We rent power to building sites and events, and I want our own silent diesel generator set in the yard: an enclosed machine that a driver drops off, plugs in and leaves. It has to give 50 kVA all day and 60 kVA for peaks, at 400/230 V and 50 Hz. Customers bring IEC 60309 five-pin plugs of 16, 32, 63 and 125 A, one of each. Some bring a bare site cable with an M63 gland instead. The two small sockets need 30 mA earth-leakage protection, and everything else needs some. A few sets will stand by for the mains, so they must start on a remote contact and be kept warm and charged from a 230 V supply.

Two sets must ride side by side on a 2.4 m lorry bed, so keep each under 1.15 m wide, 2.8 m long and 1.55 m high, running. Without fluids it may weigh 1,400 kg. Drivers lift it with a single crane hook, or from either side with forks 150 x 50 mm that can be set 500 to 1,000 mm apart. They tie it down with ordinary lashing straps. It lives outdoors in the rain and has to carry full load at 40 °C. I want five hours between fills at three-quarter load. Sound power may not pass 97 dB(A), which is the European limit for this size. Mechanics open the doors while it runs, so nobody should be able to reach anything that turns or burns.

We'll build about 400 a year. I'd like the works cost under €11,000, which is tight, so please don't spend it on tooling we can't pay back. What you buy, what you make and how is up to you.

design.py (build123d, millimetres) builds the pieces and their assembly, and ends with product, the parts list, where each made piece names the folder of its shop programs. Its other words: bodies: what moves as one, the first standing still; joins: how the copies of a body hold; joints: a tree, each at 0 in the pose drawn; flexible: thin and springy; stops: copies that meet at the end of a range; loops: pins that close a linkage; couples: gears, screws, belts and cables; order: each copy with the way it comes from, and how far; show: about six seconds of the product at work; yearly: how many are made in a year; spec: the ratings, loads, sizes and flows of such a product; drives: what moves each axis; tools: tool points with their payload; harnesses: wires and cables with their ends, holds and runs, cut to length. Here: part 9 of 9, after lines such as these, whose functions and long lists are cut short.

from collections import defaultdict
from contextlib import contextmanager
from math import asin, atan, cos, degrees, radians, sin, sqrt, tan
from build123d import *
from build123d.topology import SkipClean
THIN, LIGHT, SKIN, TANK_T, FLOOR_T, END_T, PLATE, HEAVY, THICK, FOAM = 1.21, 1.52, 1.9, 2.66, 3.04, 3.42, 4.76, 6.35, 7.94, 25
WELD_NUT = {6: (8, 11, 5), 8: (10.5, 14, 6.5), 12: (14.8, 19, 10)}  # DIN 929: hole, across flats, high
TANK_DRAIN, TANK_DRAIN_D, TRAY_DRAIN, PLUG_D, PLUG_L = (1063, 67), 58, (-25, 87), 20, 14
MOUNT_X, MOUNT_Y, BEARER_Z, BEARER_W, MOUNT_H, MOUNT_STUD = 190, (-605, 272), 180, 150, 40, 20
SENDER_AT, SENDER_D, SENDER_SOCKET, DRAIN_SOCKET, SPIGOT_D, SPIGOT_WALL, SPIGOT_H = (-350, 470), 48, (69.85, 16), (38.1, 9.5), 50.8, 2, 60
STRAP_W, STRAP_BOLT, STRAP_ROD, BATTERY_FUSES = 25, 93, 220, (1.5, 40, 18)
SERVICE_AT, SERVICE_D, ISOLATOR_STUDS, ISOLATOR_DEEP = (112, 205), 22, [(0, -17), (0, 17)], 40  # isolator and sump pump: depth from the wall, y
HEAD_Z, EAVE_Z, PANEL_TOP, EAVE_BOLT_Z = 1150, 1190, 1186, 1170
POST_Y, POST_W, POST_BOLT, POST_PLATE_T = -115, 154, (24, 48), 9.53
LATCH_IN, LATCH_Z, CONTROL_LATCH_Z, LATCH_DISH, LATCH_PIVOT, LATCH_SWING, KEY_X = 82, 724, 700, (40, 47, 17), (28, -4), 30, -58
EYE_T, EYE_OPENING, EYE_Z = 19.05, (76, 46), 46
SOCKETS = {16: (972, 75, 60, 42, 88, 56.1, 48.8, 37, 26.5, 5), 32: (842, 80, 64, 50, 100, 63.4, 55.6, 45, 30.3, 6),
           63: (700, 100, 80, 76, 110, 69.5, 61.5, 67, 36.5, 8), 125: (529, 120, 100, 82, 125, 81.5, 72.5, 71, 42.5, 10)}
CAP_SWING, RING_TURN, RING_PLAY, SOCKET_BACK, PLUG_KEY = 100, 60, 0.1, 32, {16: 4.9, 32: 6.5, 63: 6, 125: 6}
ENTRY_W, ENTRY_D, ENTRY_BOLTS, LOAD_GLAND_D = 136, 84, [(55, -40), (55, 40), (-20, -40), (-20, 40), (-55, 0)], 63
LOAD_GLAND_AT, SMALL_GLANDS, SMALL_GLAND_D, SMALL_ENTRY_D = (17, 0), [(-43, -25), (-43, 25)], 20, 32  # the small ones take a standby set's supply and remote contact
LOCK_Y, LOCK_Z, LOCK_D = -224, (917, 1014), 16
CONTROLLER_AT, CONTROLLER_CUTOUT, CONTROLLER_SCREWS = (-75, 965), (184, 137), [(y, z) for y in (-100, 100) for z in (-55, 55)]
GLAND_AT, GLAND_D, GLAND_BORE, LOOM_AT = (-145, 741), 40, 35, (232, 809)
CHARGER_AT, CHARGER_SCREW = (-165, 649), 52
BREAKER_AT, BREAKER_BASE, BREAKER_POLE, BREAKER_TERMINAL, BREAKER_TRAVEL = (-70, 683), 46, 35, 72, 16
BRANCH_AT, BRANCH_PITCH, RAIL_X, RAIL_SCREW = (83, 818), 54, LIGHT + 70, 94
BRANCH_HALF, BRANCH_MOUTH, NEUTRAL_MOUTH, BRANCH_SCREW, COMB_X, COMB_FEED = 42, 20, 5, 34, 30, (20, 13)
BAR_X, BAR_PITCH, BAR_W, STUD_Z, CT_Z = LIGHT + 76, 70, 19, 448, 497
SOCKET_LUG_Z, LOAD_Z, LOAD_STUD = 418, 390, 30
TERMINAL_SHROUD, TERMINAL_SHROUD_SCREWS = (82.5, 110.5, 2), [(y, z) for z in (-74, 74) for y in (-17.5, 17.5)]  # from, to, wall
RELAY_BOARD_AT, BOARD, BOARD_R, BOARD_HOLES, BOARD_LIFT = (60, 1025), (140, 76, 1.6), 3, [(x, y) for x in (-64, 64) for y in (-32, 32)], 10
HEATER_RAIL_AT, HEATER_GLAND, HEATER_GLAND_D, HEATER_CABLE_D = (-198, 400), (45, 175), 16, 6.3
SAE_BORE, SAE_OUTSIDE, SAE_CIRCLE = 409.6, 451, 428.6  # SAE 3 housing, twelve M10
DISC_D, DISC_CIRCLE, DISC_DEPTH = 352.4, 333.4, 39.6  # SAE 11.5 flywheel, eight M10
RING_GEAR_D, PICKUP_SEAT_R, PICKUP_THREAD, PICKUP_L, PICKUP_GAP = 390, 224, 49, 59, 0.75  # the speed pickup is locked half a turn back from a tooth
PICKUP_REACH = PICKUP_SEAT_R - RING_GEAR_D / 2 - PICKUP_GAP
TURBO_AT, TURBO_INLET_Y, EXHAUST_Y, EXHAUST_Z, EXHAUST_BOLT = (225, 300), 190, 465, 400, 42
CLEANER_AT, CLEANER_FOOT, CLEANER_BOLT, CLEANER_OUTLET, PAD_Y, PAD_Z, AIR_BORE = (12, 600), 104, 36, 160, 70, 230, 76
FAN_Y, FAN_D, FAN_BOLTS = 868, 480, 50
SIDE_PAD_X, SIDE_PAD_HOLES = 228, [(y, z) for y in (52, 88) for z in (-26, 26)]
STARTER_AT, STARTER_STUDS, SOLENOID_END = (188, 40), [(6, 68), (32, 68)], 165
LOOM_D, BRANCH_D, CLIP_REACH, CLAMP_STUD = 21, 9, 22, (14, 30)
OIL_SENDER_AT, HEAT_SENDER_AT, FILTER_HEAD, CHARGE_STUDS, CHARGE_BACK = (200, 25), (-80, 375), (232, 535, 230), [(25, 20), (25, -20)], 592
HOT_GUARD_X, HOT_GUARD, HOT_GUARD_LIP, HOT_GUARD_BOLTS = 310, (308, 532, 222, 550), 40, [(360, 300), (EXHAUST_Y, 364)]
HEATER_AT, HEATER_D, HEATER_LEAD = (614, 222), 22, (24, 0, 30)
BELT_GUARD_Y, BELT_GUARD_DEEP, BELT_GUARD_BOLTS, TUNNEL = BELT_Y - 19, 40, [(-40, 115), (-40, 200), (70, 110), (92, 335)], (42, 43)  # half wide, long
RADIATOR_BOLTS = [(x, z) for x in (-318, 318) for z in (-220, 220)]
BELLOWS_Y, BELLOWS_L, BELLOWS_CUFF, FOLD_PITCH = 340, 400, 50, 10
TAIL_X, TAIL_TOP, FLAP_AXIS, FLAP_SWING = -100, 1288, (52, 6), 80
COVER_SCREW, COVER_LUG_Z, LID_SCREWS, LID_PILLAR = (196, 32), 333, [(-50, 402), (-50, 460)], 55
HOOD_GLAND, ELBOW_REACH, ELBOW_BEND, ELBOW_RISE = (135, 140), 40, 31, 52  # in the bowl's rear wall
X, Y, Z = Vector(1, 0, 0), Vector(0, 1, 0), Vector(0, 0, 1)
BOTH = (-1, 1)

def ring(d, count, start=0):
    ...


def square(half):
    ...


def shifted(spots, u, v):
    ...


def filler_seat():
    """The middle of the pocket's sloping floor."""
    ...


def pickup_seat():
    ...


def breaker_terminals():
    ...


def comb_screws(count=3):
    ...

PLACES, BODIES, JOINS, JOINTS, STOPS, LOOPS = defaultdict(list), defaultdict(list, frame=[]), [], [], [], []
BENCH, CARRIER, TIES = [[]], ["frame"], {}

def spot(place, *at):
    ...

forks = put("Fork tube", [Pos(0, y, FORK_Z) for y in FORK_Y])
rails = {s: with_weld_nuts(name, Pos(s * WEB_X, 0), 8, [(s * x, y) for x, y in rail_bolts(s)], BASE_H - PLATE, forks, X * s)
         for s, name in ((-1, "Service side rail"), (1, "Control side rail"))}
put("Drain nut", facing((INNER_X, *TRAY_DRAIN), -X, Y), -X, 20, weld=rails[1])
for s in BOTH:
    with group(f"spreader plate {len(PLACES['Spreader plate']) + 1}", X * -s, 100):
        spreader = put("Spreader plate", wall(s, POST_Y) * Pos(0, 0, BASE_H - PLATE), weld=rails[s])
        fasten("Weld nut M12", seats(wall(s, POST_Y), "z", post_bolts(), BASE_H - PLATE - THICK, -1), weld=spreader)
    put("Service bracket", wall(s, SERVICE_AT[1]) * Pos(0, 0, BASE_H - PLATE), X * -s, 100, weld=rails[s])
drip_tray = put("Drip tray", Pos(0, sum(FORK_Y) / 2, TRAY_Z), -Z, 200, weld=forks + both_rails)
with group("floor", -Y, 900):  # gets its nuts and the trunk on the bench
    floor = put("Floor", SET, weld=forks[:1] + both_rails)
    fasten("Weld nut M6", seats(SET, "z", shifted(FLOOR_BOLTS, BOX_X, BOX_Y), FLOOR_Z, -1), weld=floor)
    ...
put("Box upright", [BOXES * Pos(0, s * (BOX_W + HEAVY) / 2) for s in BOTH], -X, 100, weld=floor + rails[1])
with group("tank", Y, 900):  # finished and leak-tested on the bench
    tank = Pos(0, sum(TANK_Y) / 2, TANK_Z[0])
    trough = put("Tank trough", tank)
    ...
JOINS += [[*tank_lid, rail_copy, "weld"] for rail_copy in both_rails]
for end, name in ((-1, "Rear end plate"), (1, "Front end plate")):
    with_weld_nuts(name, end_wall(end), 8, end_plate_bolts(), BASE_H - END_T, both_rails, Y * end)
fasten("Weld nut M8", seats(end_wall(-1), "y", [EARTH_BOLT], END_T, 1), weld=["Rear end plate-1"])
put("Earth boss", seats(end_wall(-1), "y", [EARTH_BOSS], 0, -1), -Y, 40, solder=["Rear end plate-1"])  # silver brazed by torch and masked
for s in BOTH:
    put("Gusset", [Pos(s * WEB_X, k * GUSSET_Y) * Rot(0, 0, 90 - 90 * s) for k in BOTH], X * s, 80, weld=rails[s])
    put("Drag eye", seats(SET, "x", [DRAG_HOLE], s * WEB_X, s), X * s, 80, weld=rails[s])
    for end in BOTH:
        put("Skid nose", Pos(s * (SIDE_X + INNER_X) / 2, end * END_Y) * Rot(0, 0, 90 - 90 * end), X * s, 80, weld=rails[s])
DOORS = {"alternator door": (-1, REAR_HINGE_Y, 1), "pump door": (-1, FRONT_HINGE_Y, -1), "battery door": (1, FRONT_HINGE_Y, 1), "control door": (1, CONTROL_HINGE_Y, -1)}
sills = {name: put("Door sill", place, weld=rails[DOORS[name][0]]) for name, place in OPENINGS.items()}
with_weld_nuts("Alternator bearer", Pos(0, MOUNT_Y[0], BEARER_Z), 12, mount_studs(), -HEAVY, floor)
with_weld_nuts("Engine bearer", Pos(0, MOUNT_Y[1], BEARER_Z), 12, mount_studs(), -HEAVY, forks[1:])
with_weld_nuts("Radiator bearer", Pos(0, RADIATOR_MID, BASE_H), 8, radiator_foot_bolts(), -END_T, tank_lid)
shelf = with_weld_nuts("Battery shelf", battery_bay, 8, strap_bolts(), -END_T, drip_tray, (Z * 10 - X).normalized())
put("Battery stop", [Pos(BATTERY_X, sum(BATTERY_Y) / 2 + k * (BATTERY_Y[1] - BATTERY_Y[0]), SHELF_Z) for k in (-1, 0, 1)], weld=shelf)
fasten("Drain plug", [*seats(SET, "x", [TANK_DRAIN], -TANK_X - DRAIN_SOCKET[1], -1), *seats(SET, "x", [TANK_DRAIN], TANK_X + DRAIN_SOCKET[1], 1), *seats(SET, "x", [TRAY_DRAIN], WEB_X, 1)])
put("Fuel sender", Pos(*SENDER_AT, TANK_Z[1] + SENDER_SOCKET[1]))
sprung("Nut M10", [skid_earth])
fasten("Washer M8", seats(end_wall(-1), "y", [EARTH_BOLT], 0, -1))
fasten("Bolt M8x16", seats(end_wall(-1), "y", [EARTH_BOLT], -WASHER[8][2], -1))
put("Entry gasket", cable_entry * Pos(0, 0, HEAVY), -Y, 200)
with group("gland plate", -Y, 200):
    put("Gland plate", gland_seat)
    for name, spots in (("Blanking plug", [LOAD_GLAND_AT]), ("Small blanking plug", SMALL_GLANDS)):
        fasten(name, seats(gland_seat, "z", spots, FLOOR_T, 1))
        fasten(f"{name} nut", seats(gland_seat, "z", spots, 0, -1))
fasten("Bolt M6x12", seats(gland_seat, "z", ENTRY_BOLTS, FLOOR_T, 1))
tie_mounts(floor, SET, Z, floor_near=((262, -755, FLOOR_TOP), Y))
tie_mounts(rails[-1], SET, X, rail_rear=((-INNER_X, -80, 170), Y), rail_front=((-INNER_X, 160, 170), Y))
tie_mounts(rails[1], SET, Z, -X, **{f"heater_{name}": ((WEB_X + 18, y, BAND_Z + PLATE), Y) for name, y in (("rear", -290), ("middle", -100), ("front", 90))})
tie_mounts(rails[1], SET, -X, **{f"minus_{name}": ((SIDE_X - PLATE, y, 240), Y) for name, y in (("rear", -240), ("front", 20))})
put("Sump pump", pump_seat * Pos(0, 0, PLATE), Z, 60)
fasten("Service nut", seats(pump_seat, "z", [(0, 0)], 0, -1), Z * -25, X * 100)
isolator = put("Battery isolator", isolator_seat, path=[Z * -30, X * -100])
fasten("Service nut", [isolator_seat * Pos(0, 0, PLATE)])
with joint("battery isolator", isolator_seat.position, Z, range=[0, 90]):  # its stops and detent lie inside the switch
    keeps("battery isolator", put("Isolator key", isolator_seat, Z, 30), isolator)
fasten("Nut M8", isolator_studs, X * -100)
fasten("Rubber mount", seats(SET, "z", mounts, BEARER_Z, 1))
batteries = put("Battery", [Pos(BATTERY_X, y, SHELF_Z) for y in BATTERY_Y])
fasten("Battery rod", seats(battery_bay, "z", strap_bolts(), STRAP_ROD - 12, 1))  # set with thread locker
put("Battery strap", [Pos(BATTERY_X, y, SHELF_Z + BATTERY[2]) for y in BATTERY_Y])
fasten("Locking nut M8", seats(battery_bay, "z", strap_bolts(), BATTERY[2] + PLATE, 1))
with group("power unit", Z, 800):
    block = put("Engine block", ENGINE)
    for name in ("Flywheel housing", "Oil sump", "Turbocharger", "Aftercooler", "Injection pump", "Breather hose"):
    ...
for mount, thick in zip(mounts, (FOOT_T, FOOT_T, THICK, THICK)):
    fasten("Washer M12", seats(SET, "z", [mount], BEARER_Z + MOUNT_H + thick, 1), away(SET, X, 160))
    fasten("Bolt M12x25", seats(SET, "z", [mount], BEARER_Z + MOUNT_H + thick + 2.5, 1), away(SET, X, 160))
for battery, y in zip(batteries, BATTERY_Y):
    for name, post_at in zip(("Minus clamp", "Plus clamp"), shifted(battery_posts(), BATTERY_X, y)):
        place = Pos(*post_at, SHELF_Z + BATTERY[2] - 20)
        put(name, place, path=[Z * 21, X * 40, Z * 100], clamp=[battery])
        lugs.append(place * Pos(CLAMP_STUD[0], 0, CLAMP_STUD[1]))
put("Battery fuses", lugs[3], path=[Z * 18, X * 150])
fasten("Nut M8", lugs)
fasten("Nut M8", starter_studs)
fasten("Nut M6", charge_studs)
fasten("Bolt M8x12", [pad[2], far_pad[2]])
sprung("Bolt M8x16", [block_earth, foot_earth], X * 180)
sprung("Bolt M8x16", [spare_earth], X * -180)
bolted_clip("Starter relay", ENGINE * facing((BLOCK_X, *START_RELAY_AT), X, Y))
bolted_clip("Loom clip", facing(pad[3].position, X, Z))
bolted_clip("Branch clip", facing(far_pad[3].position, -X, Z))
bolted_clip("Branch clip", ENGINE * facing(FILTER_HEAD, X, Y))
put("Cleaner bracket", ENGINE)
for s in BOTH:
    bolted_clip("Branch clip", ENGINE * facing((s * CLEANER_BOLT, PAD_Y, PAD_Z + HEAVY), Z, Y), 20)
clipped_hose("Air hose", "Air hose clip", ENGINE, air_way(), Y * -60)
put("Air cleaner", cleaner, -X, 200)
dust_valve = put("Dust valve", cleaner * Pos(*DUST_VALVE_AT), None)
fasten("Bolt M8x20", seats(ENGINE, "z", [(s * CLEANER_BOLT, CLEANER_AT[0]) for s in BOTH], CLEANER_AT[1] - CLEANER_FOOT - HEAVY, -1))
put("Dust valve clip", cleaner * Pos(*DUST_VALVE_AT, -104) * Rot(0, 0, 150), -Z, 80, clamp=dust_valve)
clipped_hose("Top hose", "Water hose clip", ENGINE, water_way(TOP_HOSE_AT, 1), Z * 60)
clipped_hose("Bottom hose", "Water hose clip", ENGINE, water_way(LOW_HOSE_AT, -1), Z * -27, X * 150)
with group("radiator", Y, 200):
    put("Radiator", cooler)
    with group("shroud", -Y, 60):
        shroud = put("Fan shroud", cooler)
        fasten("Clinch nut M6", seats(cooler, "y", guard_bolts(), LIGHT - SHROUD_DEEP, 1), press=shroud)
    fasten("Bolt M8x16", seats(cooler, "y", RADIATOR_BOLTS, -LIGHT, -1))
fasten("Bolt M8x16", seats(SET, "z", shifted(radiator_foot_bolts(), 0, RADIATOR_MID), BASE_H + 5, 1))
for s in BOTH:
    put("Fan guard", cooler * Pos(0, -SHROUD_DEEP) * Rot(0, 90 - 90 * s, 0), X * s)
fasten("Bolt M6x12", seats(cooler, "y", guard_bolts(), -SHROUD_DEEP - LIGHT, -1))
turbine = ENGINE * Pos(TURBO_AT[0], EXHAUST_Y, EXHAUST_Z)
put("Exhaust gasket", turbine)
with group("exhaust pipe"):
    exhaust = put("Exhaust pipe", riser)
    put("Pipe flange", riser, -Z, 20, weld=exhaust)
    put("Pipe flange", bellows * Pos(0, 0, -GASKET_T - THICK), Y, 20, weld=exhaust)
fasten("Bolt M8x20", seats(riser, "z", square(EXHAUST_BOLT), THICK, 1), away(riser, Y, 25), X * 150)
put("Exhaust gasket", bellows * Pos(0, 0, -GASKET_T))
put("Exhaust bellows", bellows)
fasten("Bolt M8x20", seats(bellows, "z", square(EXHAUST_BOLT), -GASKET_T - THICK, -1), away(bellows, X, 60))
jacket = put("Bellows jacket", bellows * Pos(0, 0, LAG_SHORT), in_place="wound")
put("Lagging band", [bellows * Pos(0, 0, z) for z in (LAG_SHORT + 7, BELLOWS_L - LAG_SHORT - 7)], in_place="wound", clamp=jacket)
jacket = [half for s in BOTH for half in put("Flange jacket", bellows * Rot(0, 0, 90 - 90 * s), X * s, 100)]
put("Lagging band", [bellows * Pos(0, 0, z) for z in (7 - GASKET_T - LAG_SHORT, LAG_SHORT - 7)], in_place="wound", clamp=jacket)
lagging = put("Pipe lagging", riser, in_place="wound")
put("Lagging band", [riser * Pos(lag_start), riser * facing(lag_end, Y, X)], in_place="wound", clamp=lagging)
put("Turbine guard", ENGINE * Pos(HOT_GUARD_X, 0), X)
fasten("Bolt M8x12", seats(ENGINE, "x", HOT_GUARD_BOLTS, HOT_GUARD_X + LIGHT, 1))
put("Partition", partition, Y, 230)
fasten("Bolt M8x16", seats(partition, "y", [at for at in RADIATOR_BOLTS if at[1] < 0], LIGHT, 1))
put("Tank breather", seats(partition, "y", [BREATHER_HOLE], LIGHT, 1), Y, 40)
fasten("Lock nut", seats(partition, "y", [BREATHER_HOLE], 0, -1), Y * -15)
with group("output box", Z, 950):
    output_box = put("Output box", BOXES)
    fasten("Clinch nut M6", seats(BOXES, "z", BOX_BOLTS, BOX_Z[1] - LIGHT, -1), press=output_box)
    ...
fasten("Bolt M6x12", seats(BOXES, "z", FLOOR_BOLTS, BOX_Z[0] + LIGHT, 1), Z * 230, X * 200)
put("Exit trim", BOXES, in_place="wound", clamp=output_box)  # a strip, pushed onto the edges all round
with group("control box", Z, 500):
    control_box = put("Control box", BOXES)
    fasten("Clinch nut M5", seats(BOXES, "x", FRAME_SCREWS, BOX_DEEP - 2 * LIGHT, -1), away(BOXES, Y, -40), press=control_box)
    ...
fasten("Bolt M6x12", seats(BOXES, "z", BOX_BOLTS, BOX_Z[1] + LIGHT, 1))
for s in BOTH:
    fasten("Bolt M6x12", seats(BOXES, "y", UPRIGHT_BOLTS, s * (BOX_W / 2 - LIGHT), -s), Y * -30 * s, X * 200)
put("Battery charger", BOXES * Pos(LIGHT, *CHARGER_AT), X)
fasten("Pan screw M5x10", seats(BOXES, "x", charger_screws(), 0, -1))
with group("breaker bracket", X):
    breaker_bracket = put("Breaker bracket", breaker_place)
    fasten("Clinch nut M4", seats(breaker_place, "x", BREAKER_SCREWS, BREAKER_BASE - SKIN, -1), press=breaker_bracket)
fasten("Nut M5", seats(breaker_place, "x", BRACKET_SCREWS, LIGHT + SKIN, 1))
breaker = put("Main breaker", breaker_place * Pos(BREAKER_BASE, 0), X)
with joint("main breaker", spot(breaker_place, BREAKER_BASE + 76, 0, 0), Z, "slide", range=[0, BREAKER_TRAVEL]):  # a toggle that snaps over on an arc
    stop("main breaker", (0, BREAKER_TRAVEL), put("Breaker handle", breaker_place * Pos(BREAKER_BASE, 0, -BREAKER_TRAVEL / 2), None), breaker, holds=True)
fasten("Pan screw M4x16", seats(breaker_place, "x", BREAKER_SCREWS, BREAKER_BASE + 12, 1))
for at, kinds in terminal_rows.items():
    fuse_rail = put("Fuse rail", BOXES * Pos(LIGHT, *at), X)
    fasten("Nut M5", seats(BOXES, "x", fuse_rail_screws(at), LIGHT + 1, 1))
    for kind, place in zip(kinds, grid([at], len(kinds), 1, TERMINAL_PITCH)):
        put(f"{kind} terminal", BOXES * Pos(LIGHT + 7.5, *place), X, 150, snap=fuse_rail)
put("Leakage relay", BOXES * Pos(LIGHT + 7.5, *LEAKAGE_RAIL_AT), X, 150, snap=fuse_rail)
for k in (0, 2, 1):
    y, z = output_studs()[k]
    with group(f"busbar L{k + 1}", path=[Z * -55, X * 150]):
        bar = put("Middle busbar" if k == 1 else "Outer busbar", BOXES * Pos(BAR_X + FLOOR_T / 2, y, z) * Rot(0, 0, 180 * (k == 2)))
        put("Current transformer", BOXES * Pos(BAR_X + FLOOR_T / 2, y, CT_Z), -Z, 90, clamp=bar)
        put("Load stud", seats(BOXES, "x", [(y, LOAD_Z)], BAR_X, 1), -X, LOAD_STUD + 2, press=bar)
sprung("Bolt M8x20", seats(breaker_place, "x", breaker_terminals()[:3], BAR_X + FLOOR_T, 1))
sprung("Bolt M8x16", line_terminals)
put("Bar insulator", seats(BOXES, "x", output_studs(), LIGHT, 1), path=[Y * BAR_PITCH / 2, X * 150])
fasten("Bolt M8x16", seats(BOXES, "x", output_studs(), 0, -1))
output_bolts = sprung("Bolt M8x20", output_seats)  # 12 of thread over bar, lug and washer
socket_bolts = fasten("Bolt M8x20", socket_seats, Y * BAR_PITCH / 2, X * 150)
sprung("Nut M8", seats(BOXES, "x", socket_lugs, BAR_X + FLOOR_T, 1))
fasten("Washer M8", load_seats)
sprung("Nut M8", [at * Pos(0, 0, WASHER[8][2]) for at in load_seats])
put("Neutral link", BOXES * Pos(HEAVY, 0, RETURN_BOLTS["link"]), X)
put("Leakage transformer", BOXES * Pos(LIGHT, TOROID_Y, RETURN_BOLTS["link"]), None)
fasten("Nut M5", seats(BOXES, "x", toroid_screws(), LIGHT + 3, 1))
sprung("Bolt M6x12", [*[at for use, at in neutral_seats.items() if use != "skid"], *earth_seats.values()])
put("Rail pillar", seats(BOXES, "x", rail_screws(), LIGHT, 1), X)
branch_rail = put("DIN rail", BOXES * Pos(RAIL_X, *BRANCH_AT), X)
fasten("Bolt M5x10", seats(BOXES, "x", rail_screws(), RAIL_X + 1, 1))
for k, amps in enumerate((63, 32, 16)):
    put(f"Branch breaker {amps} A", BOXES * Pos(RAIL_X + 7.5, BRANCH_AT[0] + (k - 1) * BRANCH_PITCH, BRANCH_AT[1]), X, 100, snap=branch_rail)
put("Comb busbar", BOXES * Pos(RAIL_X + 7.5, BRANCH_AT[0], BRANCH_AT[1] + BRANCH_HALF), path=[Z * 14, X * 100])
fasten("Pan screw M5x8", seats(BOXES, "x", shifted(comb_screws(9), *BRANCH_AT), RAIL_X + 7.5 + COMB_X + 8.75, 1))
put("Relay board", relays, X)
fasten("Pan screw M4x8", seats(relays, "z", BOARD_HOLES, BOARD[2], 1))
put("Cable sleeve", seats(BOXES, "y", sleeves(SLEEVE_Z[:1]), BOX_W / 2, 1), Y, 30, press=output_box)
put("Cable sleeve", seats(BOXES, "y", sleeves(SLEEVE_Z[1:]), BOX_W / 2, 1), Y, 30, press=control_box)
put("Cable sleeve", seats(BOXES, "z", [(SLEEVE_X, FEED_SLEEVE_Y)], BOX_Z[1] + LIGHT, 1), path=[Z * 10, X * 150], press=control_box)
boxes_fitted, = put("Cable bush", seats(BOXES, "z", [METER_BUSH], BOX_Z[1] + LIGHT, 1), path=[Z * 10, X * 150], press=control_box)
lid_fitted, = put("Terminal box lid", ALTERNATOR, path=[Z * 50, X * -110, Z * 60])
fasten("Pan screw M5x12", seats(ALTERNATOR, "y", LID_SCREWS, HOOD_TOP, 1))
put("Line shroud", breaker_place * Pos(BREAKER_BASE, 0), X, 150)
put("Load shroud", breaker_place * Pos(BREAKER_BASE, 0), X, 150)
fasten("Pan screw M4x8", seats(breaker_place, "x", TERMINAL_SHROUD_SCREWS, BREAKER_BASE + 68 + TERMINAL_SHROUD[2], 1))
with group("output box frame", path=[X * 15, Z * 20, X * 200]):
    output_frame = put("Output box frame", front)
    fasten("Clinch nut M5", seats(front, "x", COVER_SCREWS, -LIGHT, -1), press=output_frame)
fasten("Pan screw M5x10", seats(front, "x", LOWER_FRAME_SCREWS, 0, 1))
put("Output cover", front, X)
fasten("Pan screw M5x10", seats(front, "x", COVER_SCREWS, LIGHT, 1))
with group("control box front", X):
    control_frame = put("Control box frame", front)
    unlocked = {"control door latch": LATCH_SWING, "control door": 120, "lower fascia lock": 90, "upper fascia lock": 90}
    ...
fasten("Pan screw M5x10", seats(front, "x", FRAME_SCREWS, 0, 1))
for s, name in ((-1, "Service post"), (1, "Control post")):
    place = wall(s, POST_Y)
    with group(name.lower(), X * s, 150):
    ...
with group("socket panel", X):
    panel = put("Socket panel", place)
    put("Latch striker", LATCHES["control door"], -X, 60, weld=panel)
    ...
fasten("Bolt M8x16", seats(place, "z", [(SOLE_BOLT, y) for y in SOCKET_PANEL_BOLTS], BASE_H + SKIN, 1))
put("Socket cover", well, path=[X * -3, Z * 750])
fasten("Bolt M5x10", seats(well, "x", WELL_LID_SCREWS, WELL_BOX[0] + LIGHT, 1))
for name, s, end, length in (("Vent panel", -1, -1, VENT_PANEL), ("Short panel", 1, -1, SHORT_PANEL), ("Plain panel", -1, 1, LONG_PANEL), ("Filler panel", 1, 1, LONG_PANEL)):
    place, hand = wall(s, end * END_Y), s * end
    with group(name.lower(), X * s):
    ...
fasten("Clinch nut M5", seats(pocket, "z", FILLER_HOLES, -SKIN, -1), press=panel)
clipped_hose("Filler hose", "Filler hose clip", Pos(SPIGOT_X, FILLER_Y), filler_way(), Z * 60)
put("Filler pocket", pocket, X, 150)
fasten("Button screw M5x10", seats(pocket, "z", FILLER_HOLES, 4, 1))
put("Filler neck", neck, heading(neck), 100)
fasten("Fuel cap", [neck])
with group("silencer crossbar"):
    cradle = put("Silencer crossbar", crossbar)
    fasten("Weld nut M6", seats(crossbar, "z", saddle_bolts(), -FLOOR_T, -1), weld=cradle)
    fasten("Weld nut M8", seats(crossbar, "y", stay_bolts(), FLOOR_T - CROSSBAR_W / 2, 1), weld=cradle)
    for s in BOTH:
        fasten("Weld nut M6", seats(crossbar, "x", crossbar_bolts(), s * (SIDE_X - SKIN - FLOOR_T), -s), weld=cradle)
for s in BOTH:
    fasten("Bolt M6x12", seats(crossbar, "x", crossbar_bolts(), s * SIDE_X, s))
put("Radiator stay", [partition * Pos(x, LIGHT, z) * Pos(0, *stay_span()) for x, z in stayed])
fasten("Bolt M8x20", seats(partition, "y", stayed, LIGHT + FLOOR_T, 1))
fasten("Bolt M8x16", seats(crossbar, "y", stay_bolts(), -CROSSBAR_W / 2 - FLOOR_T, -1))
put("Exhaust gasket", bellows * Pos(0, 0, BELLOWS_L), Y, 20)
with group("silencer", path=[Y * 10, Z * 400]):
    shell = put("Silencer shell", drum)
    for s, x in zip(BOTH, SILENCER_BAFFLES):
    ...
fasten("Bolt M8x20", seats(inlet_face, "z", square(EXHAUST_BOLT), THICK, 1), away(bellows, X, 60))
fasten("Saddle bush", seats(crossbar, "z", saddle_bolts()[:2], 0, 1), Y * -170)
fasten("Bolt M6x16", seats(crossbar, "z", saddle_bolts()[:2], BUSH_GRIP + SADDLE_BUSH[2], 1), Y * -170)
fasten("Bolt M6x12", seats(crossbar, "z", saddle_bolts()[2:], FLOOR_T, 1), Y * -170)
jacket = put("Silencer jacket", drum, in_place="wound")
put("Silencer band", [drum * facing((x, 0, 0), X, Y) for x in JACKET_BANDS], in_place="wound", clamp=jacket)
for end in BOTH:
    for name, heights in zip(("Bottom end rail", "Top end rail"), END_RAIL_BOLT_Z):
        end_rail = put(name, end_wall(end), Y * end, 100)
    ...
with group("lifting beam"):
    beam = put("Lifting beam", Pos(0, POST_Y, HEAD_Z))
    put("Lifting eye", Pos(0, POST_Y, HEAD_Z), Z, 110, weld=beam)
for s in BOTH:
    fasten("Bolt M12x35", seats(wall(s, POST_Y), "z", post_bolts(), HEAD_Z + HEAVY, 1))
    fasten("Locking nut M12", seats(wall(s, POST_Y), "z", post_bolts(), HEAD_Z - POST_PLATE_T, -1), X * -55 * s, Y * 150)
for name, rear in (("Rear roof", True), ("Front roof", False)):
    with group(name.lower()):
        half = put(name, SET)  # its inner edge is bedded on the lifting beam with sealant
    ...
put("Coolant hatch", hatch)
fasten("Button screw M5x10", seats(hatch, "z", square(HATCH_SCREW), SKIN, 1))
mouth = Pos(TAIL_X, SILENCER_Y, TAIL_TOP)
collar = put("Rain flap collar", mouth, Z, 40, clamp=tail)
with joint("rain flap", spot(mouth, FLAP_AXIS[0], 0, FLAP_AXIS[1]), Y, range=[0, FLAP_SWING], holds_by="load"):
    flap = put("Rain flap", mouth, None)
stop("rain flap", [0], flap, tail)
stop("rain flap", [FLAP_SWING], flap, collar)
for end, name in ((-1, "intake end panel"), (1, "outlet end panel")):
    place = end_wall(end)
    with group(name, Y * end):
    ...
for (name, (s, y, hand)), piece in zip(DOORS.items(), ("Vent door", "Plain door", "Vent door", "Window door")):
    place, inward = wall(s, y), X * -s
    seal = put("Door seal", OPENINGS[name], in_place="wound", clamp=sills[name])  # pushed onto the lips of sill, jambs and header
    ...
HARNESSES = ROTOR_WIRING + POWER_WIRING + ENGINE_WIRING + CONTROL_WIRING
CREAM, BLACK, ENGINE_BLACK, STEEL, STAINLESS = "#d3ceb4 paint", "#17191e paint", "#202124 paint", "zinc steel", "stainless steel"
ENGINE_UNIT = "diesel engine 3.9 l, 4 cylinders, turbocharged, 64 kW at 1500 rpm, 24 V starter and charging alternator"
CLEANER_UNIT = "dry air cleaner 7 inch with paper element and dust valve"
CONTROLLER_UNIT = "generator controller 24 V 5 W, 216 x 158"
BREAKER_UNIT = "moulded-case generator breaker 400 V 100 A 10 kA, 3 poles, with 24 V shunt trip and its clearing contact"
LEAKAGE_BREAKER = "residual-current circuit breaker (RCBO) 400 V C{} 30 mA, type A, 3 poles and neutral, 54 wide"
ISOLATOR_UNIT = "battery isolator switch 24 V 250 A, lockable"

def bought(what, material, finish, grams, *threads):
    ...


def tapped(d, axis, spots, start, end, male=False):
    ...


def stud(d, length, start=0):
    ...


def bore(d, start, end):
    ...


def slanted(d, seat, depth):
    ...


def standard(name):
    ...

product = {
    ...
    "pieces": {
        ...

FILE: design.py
        "Flywheel housing": bought(ENGINE_UNIT, "cast iron", ENGINE_BLACK, 30000, tapped(10, "y", ring(SAE_CIRCLE, 12, 15), 0, 24), tapped(8, "z", [(s * CLEANER_BOLT, PAD_Y) for s in BOTH], PAD_Z, PAD_Z - 18),
                                   *[tapped(8, "x", SIDE_PAD_HOLES, s * SIDE_PAD_X, s * (SIDE_PAD_X - 16)) for s in BOTH], slanted(16, pickup_seat(), 20)),
        "Crankshaft": bought(ENGINE_UNIT, "steel", "steel", 72000, tapped(10, "y", ring(DISC_CIRCLE, 8), DISC_DEPTH, DISC_DEPTH + 22)),
        "Oil sump": bought(ENGINE_UNIT, "steel", ENGINE_BLACK, 7000),
        "Rocker cover": bought(ENGINE_UNIT, "aluminium", "#3c3d40 paint", 1500),
        "Oil filler cap": bought(ENGINE_UNIT, "PA6", "#e6c832 plastic", 40),
        "Dipstick": bought(ENGINE_UNIT, "steel", "#e6c832 paint", 50),
        "Breather hose": bought(ENGINE_UNIT, "rubber NBR", "black rubber", 110),
        "Charge hose": bought(ENGINE_UNIT, "silicone", "#a8402a plastic", 110),
        "Engine lifting eye": bought(ENGINE_UNIT, "steel", ENGINE_BLACK, 400),
        "Tension link": bought(ENGINE_UNIT, "steel", STEEL, 200),
        "Turbocharger": bought(ENGINE_UNIT, "cast iron", "#6e6358 paint", 19000, tapped(8, "z", shifted(square(EXHAUST_BOLT), TURBO_AT[0], EXHAUST_Y), EXHAUST_Z, EXHAUST_Z - 14),
                               tapped(8, "x", HOT_GUARD_BOLTS, HOT_GUARD_X, HOT_GUARD_X - 16)),
        "Aftercooler": bought(ENGINE_UNIT, "aluminium", "aluminium", 8000),
        "Injection pump": bought(ENGINE_UNIT, "aluminium", "aluminium", 15000),
        "Oil filter": bought(ENGINE_UNIT, "steel", "white paint", 800),
        "Fuel filter": bought(ENGINE_UNIT, "steel", "white paint", 700),
        "Starter motor": bought(ENGINE_UNIT, "steel", STEEL, 10000, tapped(8, "y", STARTER_STUDS, SOLENOID_END, SOLENOID_END + 20, True)),
        "Charging alternator": bought(ENGINE_UNIT, "aluminium", "aluminium", 5500, tapped(6, "y", CHARGE_STUDS, CHARGE_BACK, CHARGE_BACK - 14, True)),
        "Charging pulley": bought(ENGINE_UNIT, "steel", STEEL, 500),
        "Fan pulley": bought(ENGINE_UNIT, "steel", ENGINE_BLACK, 3500, tapped(8, "y", ring(FAN_BOLTS, 4), FAN_Y, FAN_Y - 20)),
        "Fan belt": bought("ribbed belt 8PK", "rubber", "black rubber", 200),
        "Engine fan": bought("pusher fan impeller 480, seven blades", "PA6-GF30", "#e4e0d2 plastic", 1600),
        "Speed pickup": bought("magnetic speed pickup M16x1.5", "brass", "brass", 110, stud(16, PICKUP_THREAD, PICKUP_THREAD - PICKUP_REACH)),
        "Oil pressure sender": bought("oil pressure sender 10 bar, 10 to 184 ohm, M10, earth return", "steel", STEEL, 110, stud(10, 10)),
        "Coolant sender": bought("coolant temperature sender 120 C, M14x1.5, earth return", "brass", "brass", 40, stud(14, 12)),
        "Coolant heater": bought("engine block heater 230 V 400 W with thermostat and thermal fuse, M22x1.5", "brass", "brass", 260, stud(HEATER_D, 14)),
        "Air cleaner": bought(CLEANER_UNIT, "PP", "#5e5c63 plastic", 2350, tapped(8, "z", [(s * CLEANER_BOLT, 0) for s in BOTH], -CLEANER_FOOT, 16 - CLEANER_FOOT)),
        "Dust valve": bought(CLEANER_UNIT, "rubber EPDM", "black rubber", 50),
        "Radiator": bought("radiator 600 x 580 x 80 with pressure cap, 45 kW", "copper", BLACK, 32000, tapped(8, "y", RADIATOR_BOLTS, 0, 20), tapped(8, "y", RADIATOR_BOLTS, 80, 60)),
        "Air hose": bought("moulded air hose, bore 76", "rubber EPDM", "black rubber", 750),
        "Top hose": bought("coolant hose elbow, bore 45, 175 x 240", "rubber EPDM", "black rubber", 340),
        "Bottom hose": bought("coolant hose elbow, bore 45, 125 x 240", "rubber EPDM", "black rubber", 300),
        "Filler hose": bought("fuel filler hose, bore 51", "rubber NBR", "black rubber", 450),
        **{f"{what} clip": bought(f"worm-drive hose clip {size}", STAINLESS, STAINLESS, 35) for what, size in (("Air hose", "70-90"), ("Water hose", "40-60"), ("Filler hose", "50-70"), ("Dust valve", "32-50"))},
        "Exhaust bellows": bought("flanged exhaust bellows, 3 inch x 400", STAINLESS, STAINLESS, 2100, *[tapped(8, "z", square(EXHAUST_BOLT), z, z - s * THICK) for s, z in zip(BOTH, (0, BELLOWS_L))]),
        "Bellows jacket": bought("glass-fibre wrap for a 3 inch bellows", "glass fabric", "#d9d5cb paint", 250),
        "Flange jacket": bought("glass-fibre half jacket for a pair of 3 inch exhaust flanges", "glass fabric", "#d9d5cb paint", 80),
        "Saddle bush": bought("flanged spacer bush 9 x 3.2 for M6", STAINLESS, STAINLESS, 4),
        "Exhaust gasket": bought("graphite exhaust gasket on a steel core, 3 inch, four holes", "graphite", "#55565a paint", 20),
        "Pipe lagging": bought("glass-fibre exhaust wrap tape", "glass fabric", "#d9d5cb paint", 300),
        "Lagging band": {**bought("stainless ball-lock band clip 8 x 360", STAINLESS, STAINLESS, 8), "flexible": True},
        "Silencer jacket": bought("glass-fibre silencer wrap, 13 thick, 550 C, rainproof facing", "glass fabric", "#b9b8b4 paint", 1400),
        "Silencer band": {**bought("stainless ball-lock band clip 8 x 900", STAINLESS, STAINLESS, 18), "flexible": True},
        "Rain flap collar": bought("exhaust rain flap, 3 inch, with clamp", STAINLESS, STAINLESS, 130),
        "Rain flap": bought("exhaust rain flap, 3 inch, with clamp", STAINLESS, STAINLESS, 90),
        "Rubber mount": bought("anti-vibration mount 68 x 40, M12, 250 kg", "rubber NR", "black rubber", 380, stud(12, MOUNT_STUD), bore(12, MOUNT_H, MOUNT_H - 20)),
        **{f"Weld nut M{d}": bought(f"weld nut DIN 929 M{d}", "mild steel S235", BLACK, grams, bore(d, 0, WELD_NUT[d][2])) for d, grams in ((6, 3), (8, 6), (12, 15))},
        "Drain nut": bought("thin nut DIN 439 M20x1.5, plain", "mild steel S235", BLACK, 37, bore(PLUG_D, 0, 10)),
        "Drain plug": bought("drain plug M20x1.5 with seal", "steel", "blackened steel", 60, stud(PLUG_D, PLUG_L)),
        "Fuel sender": bought("fuel level sender with pickup, return and fill-limit vent, M48x1.5", STAINLESS, STAINLESS, 520, stud(SENDER_D, 14)),
        "Tank breather": bought("bulkhead tank breather with filter, M16x1.5", "PA6", "black plastic", 30, stud(LOCK_D, 10)),
        "Filler pocket": bought("recessed filler pocket 198 x 250", "PP", "#33353b plastic", 420, slanted(56, filler_seat(), 16)),
        "Filler neck": bought("screw-in filler neck 51", "aluminium", "aluminium", 160, stud(56, 16), bore(44, 4, -12)),
        "Fuel cap": bought("locking fuel cap, vented", "aluminium", "#1590c8 paint", 190, stud(44, 14, 4)),
        "Earth boss": bought("earthing boss M10", "brass", "brass", 60, stud(10, 24)),
        "Hinge leaf": bought("stainless tee hinge 76 x 102 with stop", STAINLESS, "chrome", 95),
        "Hinge strap": bought("stainless tee hinge 76 x 102 with stop", STAINLESS, "chrome", 75),
        "Latch dish": bought("sprung paddle latch with key lock", STAINLESS, "chrome", 380),
        "Latch paddle": bought("sprung paddle latch with key lock", STAINLESS, "chrome", 160),
        "Latch bolt": bought("sprung paddle latch with key lock", "steel", STEEL, 95),
        "Key cap": bought("sprung paddle latch with key lock", "PP", "black plastic", 8),
        "Door seal": bought("push-on bulb edge seal strip, steel clip core", "rubber EPDM", "black rubber", 380),
        "Window glass": bought("toughened glass 347 x 256 x 4", "glass", "clear", 880),
        "Cup washer": bought("stainless finishing washer 36 for M6", STAINLESS, STAINLESS, 20),
        "Controller": bought(CONTROLLER_UNIT, "PC", "#30343c plastic", 700, tapped(4, "z", CONTROLLER_SCREWS, 0, 8)),
        "Controller display": bought(CONTROLLER_UNIT, "PC", "#9db8c9 plastic", 10),
        "Controller key": bought(CONTROLLER_UNIT, "PC", "#d8dae0 plastic", 1),
        "Controller stop key": bought(CONTROLLER_UNIT, "PC", "#d0505a plastic", 1),
        "Controller small key": bought(CONTROLLER_UNIT, "PC", "#b4b8c4 plastic", 0.5),
        "Battery charger": bought("battery charger 230 V to 24 V 3 A", "aluminium", "aluminium", 450, tapped(5, "x", [(s * CHARGER_SCREW, 0) for s in BOTH], 0, 12)),
        "Battery": bought("starter battery 12 V 60 Ah, 242 x 175 x 190", "PP", "black plastic", 15000),
        **{f"{pole} clamp": bought(f"{pole.lower()} pole clamp with M8 stud", "brass", "brass", 90, tapped(8, "z", [(CLAMP_STUD[0], 0)], CLAMP_STUD[1], CLAMP_STUD[1] + 16, True)) for pole in ("Minus", "Plus")},
        "Battery fuses": bought("battery-post fuse holder 32 V with fuses of 10 A and 40 A, M8", "PA6", "#c8281e plastic", 70),
        "Battery rod": {"bought": f"ROD M8x{STRAP_ROD}"},
        "Battery isolator": bought(ISOLATOR_UNIT, "PA6", "black plastic", 220, tapped(SERVICE_D, "z", [(0, 0)], 0, 22, True), tapped(8, "z", ISOLATOR_STUDS, -ISOLATOR_DEEP, -ISOLATOR_DEEP - 16, True)),
        "Isolator key": bought(ISOLATOR_UNIT, "PA6", "#c8281e plastic", 15),
        "Service nut": bought("panel nut M22x1.5", "brass", "brass", 20, bore(SERVICE_D, 0, 6)),
        "Sump pump": bought("hand sump pump with tap, M22x1.5", "brass", "brass", 650, stud(SERVICE_D, 16)),
        "Starter relay": bought("sealed starter relay 24 V 70 A with 30 A fuse, coil 0.3 A", "PA6", "black plastic", 110),
        **{f"Conical washer M{d}": bought(f"conical washer DIN 6796 M{d}", "spring steel", STEEL, grams) for d, grams in ((6, 1.4), (8, 3.1), (10, 6.4))},
        "Loom clip": bought("rubber-lined P-clip 21, M8", "steel", STEEL, 18),
        "Branch clip": bought("rubber-lined P-clip 9, M8", "steel", STEEL, 12),
        "Tie mount": bought("self-adhesive cable tie mount 25 x 25", "PA6", "white plastic", 1.5),
        "Cable bush": bought("cable bushing 20", "rubber EPDM", "black rubber", 2),
        "Main breaker": bought(BREAKER_UNIT, "BMC", "#d5d6d2 plastic", 1650, tapped(8, "x", breaker_terminals(), BAR_X - BREAKER_BASE, BAR_X - BREAKER_BASE - 16),
                               tapped(4, "x", TERMINAL_SHROUD_SCREWS, 68, 58)),
        "Breaker handle": bought(BREAKER_UNIT, "PA6", "black plastic", 10),
        **{f"Branch breaker {amps} A": bought(what.format(amps), "PA6", "#e6e6e2 plastic", grams, tapped(5, "x", comb_screws(), COMB_X + 0.75, COMB_X + 8.75))
           for amps, what, grams in ((16, LEAKAGE_BREAKER, 380), (32, LEAKAGE_BREAKER, 380), (63, "miniature circuit breaker 400 V C{}, 3 poles", 340))},
        "DIN rail": bought("DIN rail 35 x 7.5", "steel", STEEL, 75),
        "Fuse rail": bought("DIN rail 35 x 7.5, 104 long", "steel", STEEL, 38),
        "Fuse terminal": bought("DIN rail fuse terminal 500 V with fuse 5x20 2 A", "PA6", "#3a3b3e plastic", 16),
        "Neutral terminal": bought("DIN rail terminal 6 mm2, 800 V", "PA6", "#2a62b8 plastic", 13),
        "Earth terminal": bought("DIN rail earth terminal 6 mm2", "PA6", "#9dbb2e plastic", 20),
        "Inlet fuse terminal": bought("DIN rail three-wire fuse terminal 500 V with fuse 5x20 2 A", "PA6", "#3a3b3e plastic", 20),
        "Inlet neutral terminal": bought("DIN rail three-wire terminal 6 mm2, 800 V", "PA6", "#2a62b8 plastic", 17),
        "Inlet earth terminal": bought("DIN rail three-wire earth terminal 6 mm2", "PA6", "#9dbb2e plastic", 24),
        "Start terminal": bought("DIN rail terminal 6 mm2, 800 V, grey", "PA6", "#9a9c9e plastic", 13),
        "Leakage relay": bought("DIN rail earth-leakage relay, adjustable 30 mA to 3 A and 0 to 1 s, type A, 24 V 2 W, volt-free contact", "PA6", "#e6e6e2 plastic", 150),
        "Leakage transformer": bought("residual-current transformer, window 23", "PC", "black plastic", 110),
        "Line shroud": bought("terminal shroud for cable lugs, 3 poles, IP20", "PC V0", "#3a3b3e plastic", 50),
        "Load shroud": bought("terminal shroud for busbars, 3 poles, IP20", "PC V0", "#3a3b3e plastic", 45),
        "Load stud": bought("self-clinching flush stud M8x30", "steel", STEEL, 12, tapped(8, "z", [(0, 0)], FLOOR_T, LOAD_STUD, True)),
        "Comb busbar": bought("insulated pin comb busbar 400 V 100 A, 3 phases, 9 pins, with three 35 mm2 feed clamps", "copper", "#c9cac6 plastic", 220),
        "Neutral insulator": bought("busbar standoff insulator 25, M5", "BMC", "#a8281e plastic", 16, bore(5, 0, 12), bore(5, 25, 13)),
        "Earth spacer": bought("round spacer 12 x 5.3 x 10", "brass", "brass", 8),
        "Current transformer": bought("current transformer 100/5 A with bar clamp", "PC", "black plastic", 240),
        "Bar insulator": bought("busbar standoff insulator 76, M8", "BMC", "#a8281e plastic", 150, bore(8, 0, 20), bore(8, 76, 56)),
        "Conduit gland": bought("conduit gland M40x1.5", "PA6", "black plastic", 45, stud(GLAND_D, 16)),
        "Conduit elbow": bought("swept conduit elbow 90 degrees M40x1.5, male-female", "PA6", "black plastic", 75, stud(GLAND_D, 12), tapped(GLAND_D, "y", [(0, ELBOW_REACH)], ELBOW_RISE, ELBOW_RISE - 17)),
        "Conduit gland nut": bought("gland locknut M40x1.5", "PA6", "black plastic", 6, bore(GLAND_D, 0, 6)),
        "Loom gland": bought("conduit gland M25x1.5", "PA6", "black plastic", 20, stud(25, 16)),
        "Loom gland nut": bought("gland locknut M25x1.5", "PA6", "black plastic", 3, bore(25, 0, 6)),
        "Heater gland": bought("cable gland M16x1.5", "PA6", "black plastic", 9, stud(HEATER_GLAND_D, 16)),
        "Heater gland nut": bought("gland locknut M16x1.5", "PA6", "black plastic", 2, bore(HEATER_GLAND_D, 0, 5)),
        "Blanking plug": bought("blanking plug M63x1.5 with seal", "PA6", "black plastic", 35, stud(LOAD_GLAND_D, 15)),
        "Blanking plug nut": bought("gland locknut M63x1.5", "brass", "brass", 65, bore(LOAD_GLAND_D, 0, 7)),
        "Small blanking plug": bought("blanking plug M20x1.5 with seal", "PA6", "black plastic", 5, stud(SMALL_GLAND_D, 12)),
        "Small blanking plug nut": bought("gland locknut M20x1.5", "brass", "brass", 14, bore(SMALL_GLAND_D, 0, 6)),
        "Exit trim": bought("push-on edge protection strip for 4 to 5 mm, steel clip core", "rubber EPDM", "black rubber", 35),
        "Cable sleeve": bought("cable bushing 60", "rubber EPDM", "black rubber", 18),
        "Fascia hinge pin": bought("weld-on cabinet hinge 50", "mild steel S235", STEEL, 35),
        "Fascia hinge eye": bought("weld-on cabinet hinge 50", "mild steel S235", STEEL, 25),
        "Lock body": bought("quarter-turn wing lock with key cylinder M16x1.5", "zinc", "black plastic", 20, stud(LOCK_D, 10)),
        "Lock knob": bought("quarter-turn wing lock with key cylinder M16x1.5", "zinc", "black plastic", 35, bore(4, -12.2, -1)),
        "Lock nut": bought("lock nut M16x1.5", "steel", STEEL, 5, bore(LOCK_D, 0, 4)),
        "Lock cam": bought("cranked lock tongue 36", "steel", STEEL, 12),
        **{f"{piece} {amps} A": bought(f"IEC 60309 panel socket 400 V {amps} A, 5 poles, IP67", "PA6", finish, round(share * (100 + 8 * amps)))
           for amps in SOCKETS for piece, finish, share in (("Socket", "#c8323f plastic", 0.85), ("Socket cap", "#d23c4b plastic", 0.09), ("Cap ring", "#ececec plastic" if amps < 63 else "#9a9db0 plastic", 0.06))},
        "Stop shroud": bought("recessed shroud for a 22 mm stop button", "ABS", "#45484f plastic", 70),
        "Stop switch": bought("emergency stop button 22 mm, latching", "PA6", "#e6c832 plastic", 30, stud(22, 16)),
        "Stop button": bought("emergency stop button 22 mm, latching", "PA6", "#c8281e plastic", 15),

        "Stop contacts": bought("contact block 1 NC and 1 NO with a common terminal, 24 V 6 A, with screw collar", "PA6", "black plastic", 40, bore(22, 0, 15)),
        "Terminal stud": {"bought": "ISO4017 M8x35", "material": "brass", "finish": "brass"},
        **{f"{way} diode": bought(f"stud diode 25 A 1200 V, M5, {pole} to stud", "copper", "chrome", 7, stud(5, 11)) for way, pole in (("Forward", "cathode"), ("Reverse", "anode"))},
        "Carrier insert": bought("flanged press-in threaded insert M5, knurled", "brass", "brass", 2, bore(5, 0.8, -6)),
        "Exciter magnet": bought("block magnet SmCo 40 x 8 x 3", "SmCo", "steel", 8),
        "Surge varistor": bought("strap varistor 275 V, 20 mm disc", "epoxy", "#1f4fa8 plastic", 9),
        "Bearing circlip": {**bought("circlip DIN 471 45 x 1.75", "spring steel", "blackened steel", 8), "flexible": True},
        "Bearing ring seal": {"bought": "ORING 100x3"},
        "Lead grommet": bought("push-in cable grommet 12", "silicone", "black rubber", 1),
        "Coupling spacer": bought("hardened spacer 18 x 10.5 x 6.5", "steel", "blackened steel", 9),
        "Shaft key": bought("parallel key DIN 6885 A 18 x 11 x 100", "steel", "steel", 150),
        "Core key": bought("parallel key DIN 6885 A 20 x 12 x 200", "steel", "steel", 370),
        "Bearing inner ring": {"bought": "BEARING 6309"},  # sealed and greased for life
        "Bearing outer ring": {"bought": "BEARING 6309"},
        "Board standoff": {"bought": "STANDOFF M4x10"},
        "Clinch stud": {"bought": "STUD M5x12"},
        "Earth stud": {"bought": "STUD M5x25"},
        "Board pillar": bought("hexagon spacer M4 x 10, male-female", "brass", "brass", 4, stud(4, 6), bore(4, BOARD_LIFT, 2)),
        "Lid pillar": bought("hexagon spacer M5 x 55, male-female, insulating", "PA6", "black plastic", 12, stud(5, 10), bore(5, LID_PILLAR, LID_PILLAR - 12)),
        "Rail pillar": bought("hexagon spacer M5 x 70, female-female", "steel", STEEL, 50, bore(5, 0, 12), bore(5, RAIL_X - LIGHT, RAIL_X - LIGHT - 12)),
        "Guard pillar": bought("hexagon spacer M8 x 40, male-female", "steel", STEEL, 45, stud(8, 14), bore(8, BELT_GUARD_DEEP, BELT_GUARD_DEEP - 12)),
        **{piece: entry for name in PLACES for piece, entry in standard(name).items()},
    },
    "bodies": dict(BODIES),
    "joins": JOINS,
    "joints": JOINTS,
    "stops": STOPS,
    "loops": LOOPS,
    "couples": [{"follows": "fan", "drive": "crankshaft", "between": ["Fan pulley-1", "Crankshaft-1"], "belt": "Fan belt-1"},
                {"follows": "charging rotor", "drive": "crankshaft", "between": ["Charging pulley-1", "Crankshaft-1"], "belt": "Fan belt-1"}],
    # 58 kW prime and 64 kW standby at 1500 rpm; pistons and rods lie inside the bought engine
    "drives": [{"joint": "crankshaft", "by": ["Engine block-1", "Crankshaft-1"], "rated": 370, "peak": 407, "speed": 9000, "brake": False}],
    "harnesses": HARNESSES,
    "order": BENCH[0],
    "show": [{"move": {f"{name} latch": LATCH_SWING for name in DOORS}, "seconds": 0.4},
             {"move": {name: 125 for name in DOORS}, "seconds": 1.6},
             {"move": {"battery isolator": 90}, "seconds": 0.3},
             {"move": {"crankshaft": 360, "rain flap": 65, "cap ring 63 A": RING_TURN}, "seconds": 1},
             {"move": {"crankshaft": 2160, "main breaker": BREAKER_TRAVEL, "cap 63 A": 90}, "seconds": 3, "steady": True}],
    "spec": {
        "size": [2506, 1010, 1300],
        "grams": 1214000,
        "volts": 400, "amps": 95, "hz": 50, "watts": 53000, "ka": 10, "bil_kv": 6, "watts_lost": 5500, "cooling": "forced air",
        "ip": "IP23",  # of alternator and boxes under the canopy; its vents and floor are wider
        "swap": {"pull": Z, "grip": "Lifting eye-1", "release": "load plugs and earth lead", "live": False, "tools": True},
        "loads": [{"on": "Lifting eye-1", "newtons": 13000, "way": Z, "at": Vector(0, POST_Y, HEAD_Z + EYE_Z + EYE_OPENING[1] / 2)}, {"joint": "crankshaft", "newton_metres": 407}],
        "flows": [{"of": "exhaust", "bar": 0.07, "in": spot(turbine, 0, 0, 10), "out": spot(mouth, 0, 0, -10), "open": {"rain flap": FLAP_SWING}}],
        "mates": [["Flywheel housing-1", "SAE housing 3"], ["Adaptor-1", "SAE adaptor 3"], ["Crankshaft-1", "SAE flywheel 11.5"], ["Drive disc-3", "SAE disc 11.5"],
                  *[[f"Socket {amps} A-1", f"CEE {amps} 5 socket"] for amps in SOCKETS], ["DIN rail-1", "DIN rail"], ["Stop shroud-1", "22 mm hole"],
                  ["Control box-1", "gland hole M40"], ["Gland plate-1", "gland hole M63"], ["Battery-1", "battery post +"]],
    },
}
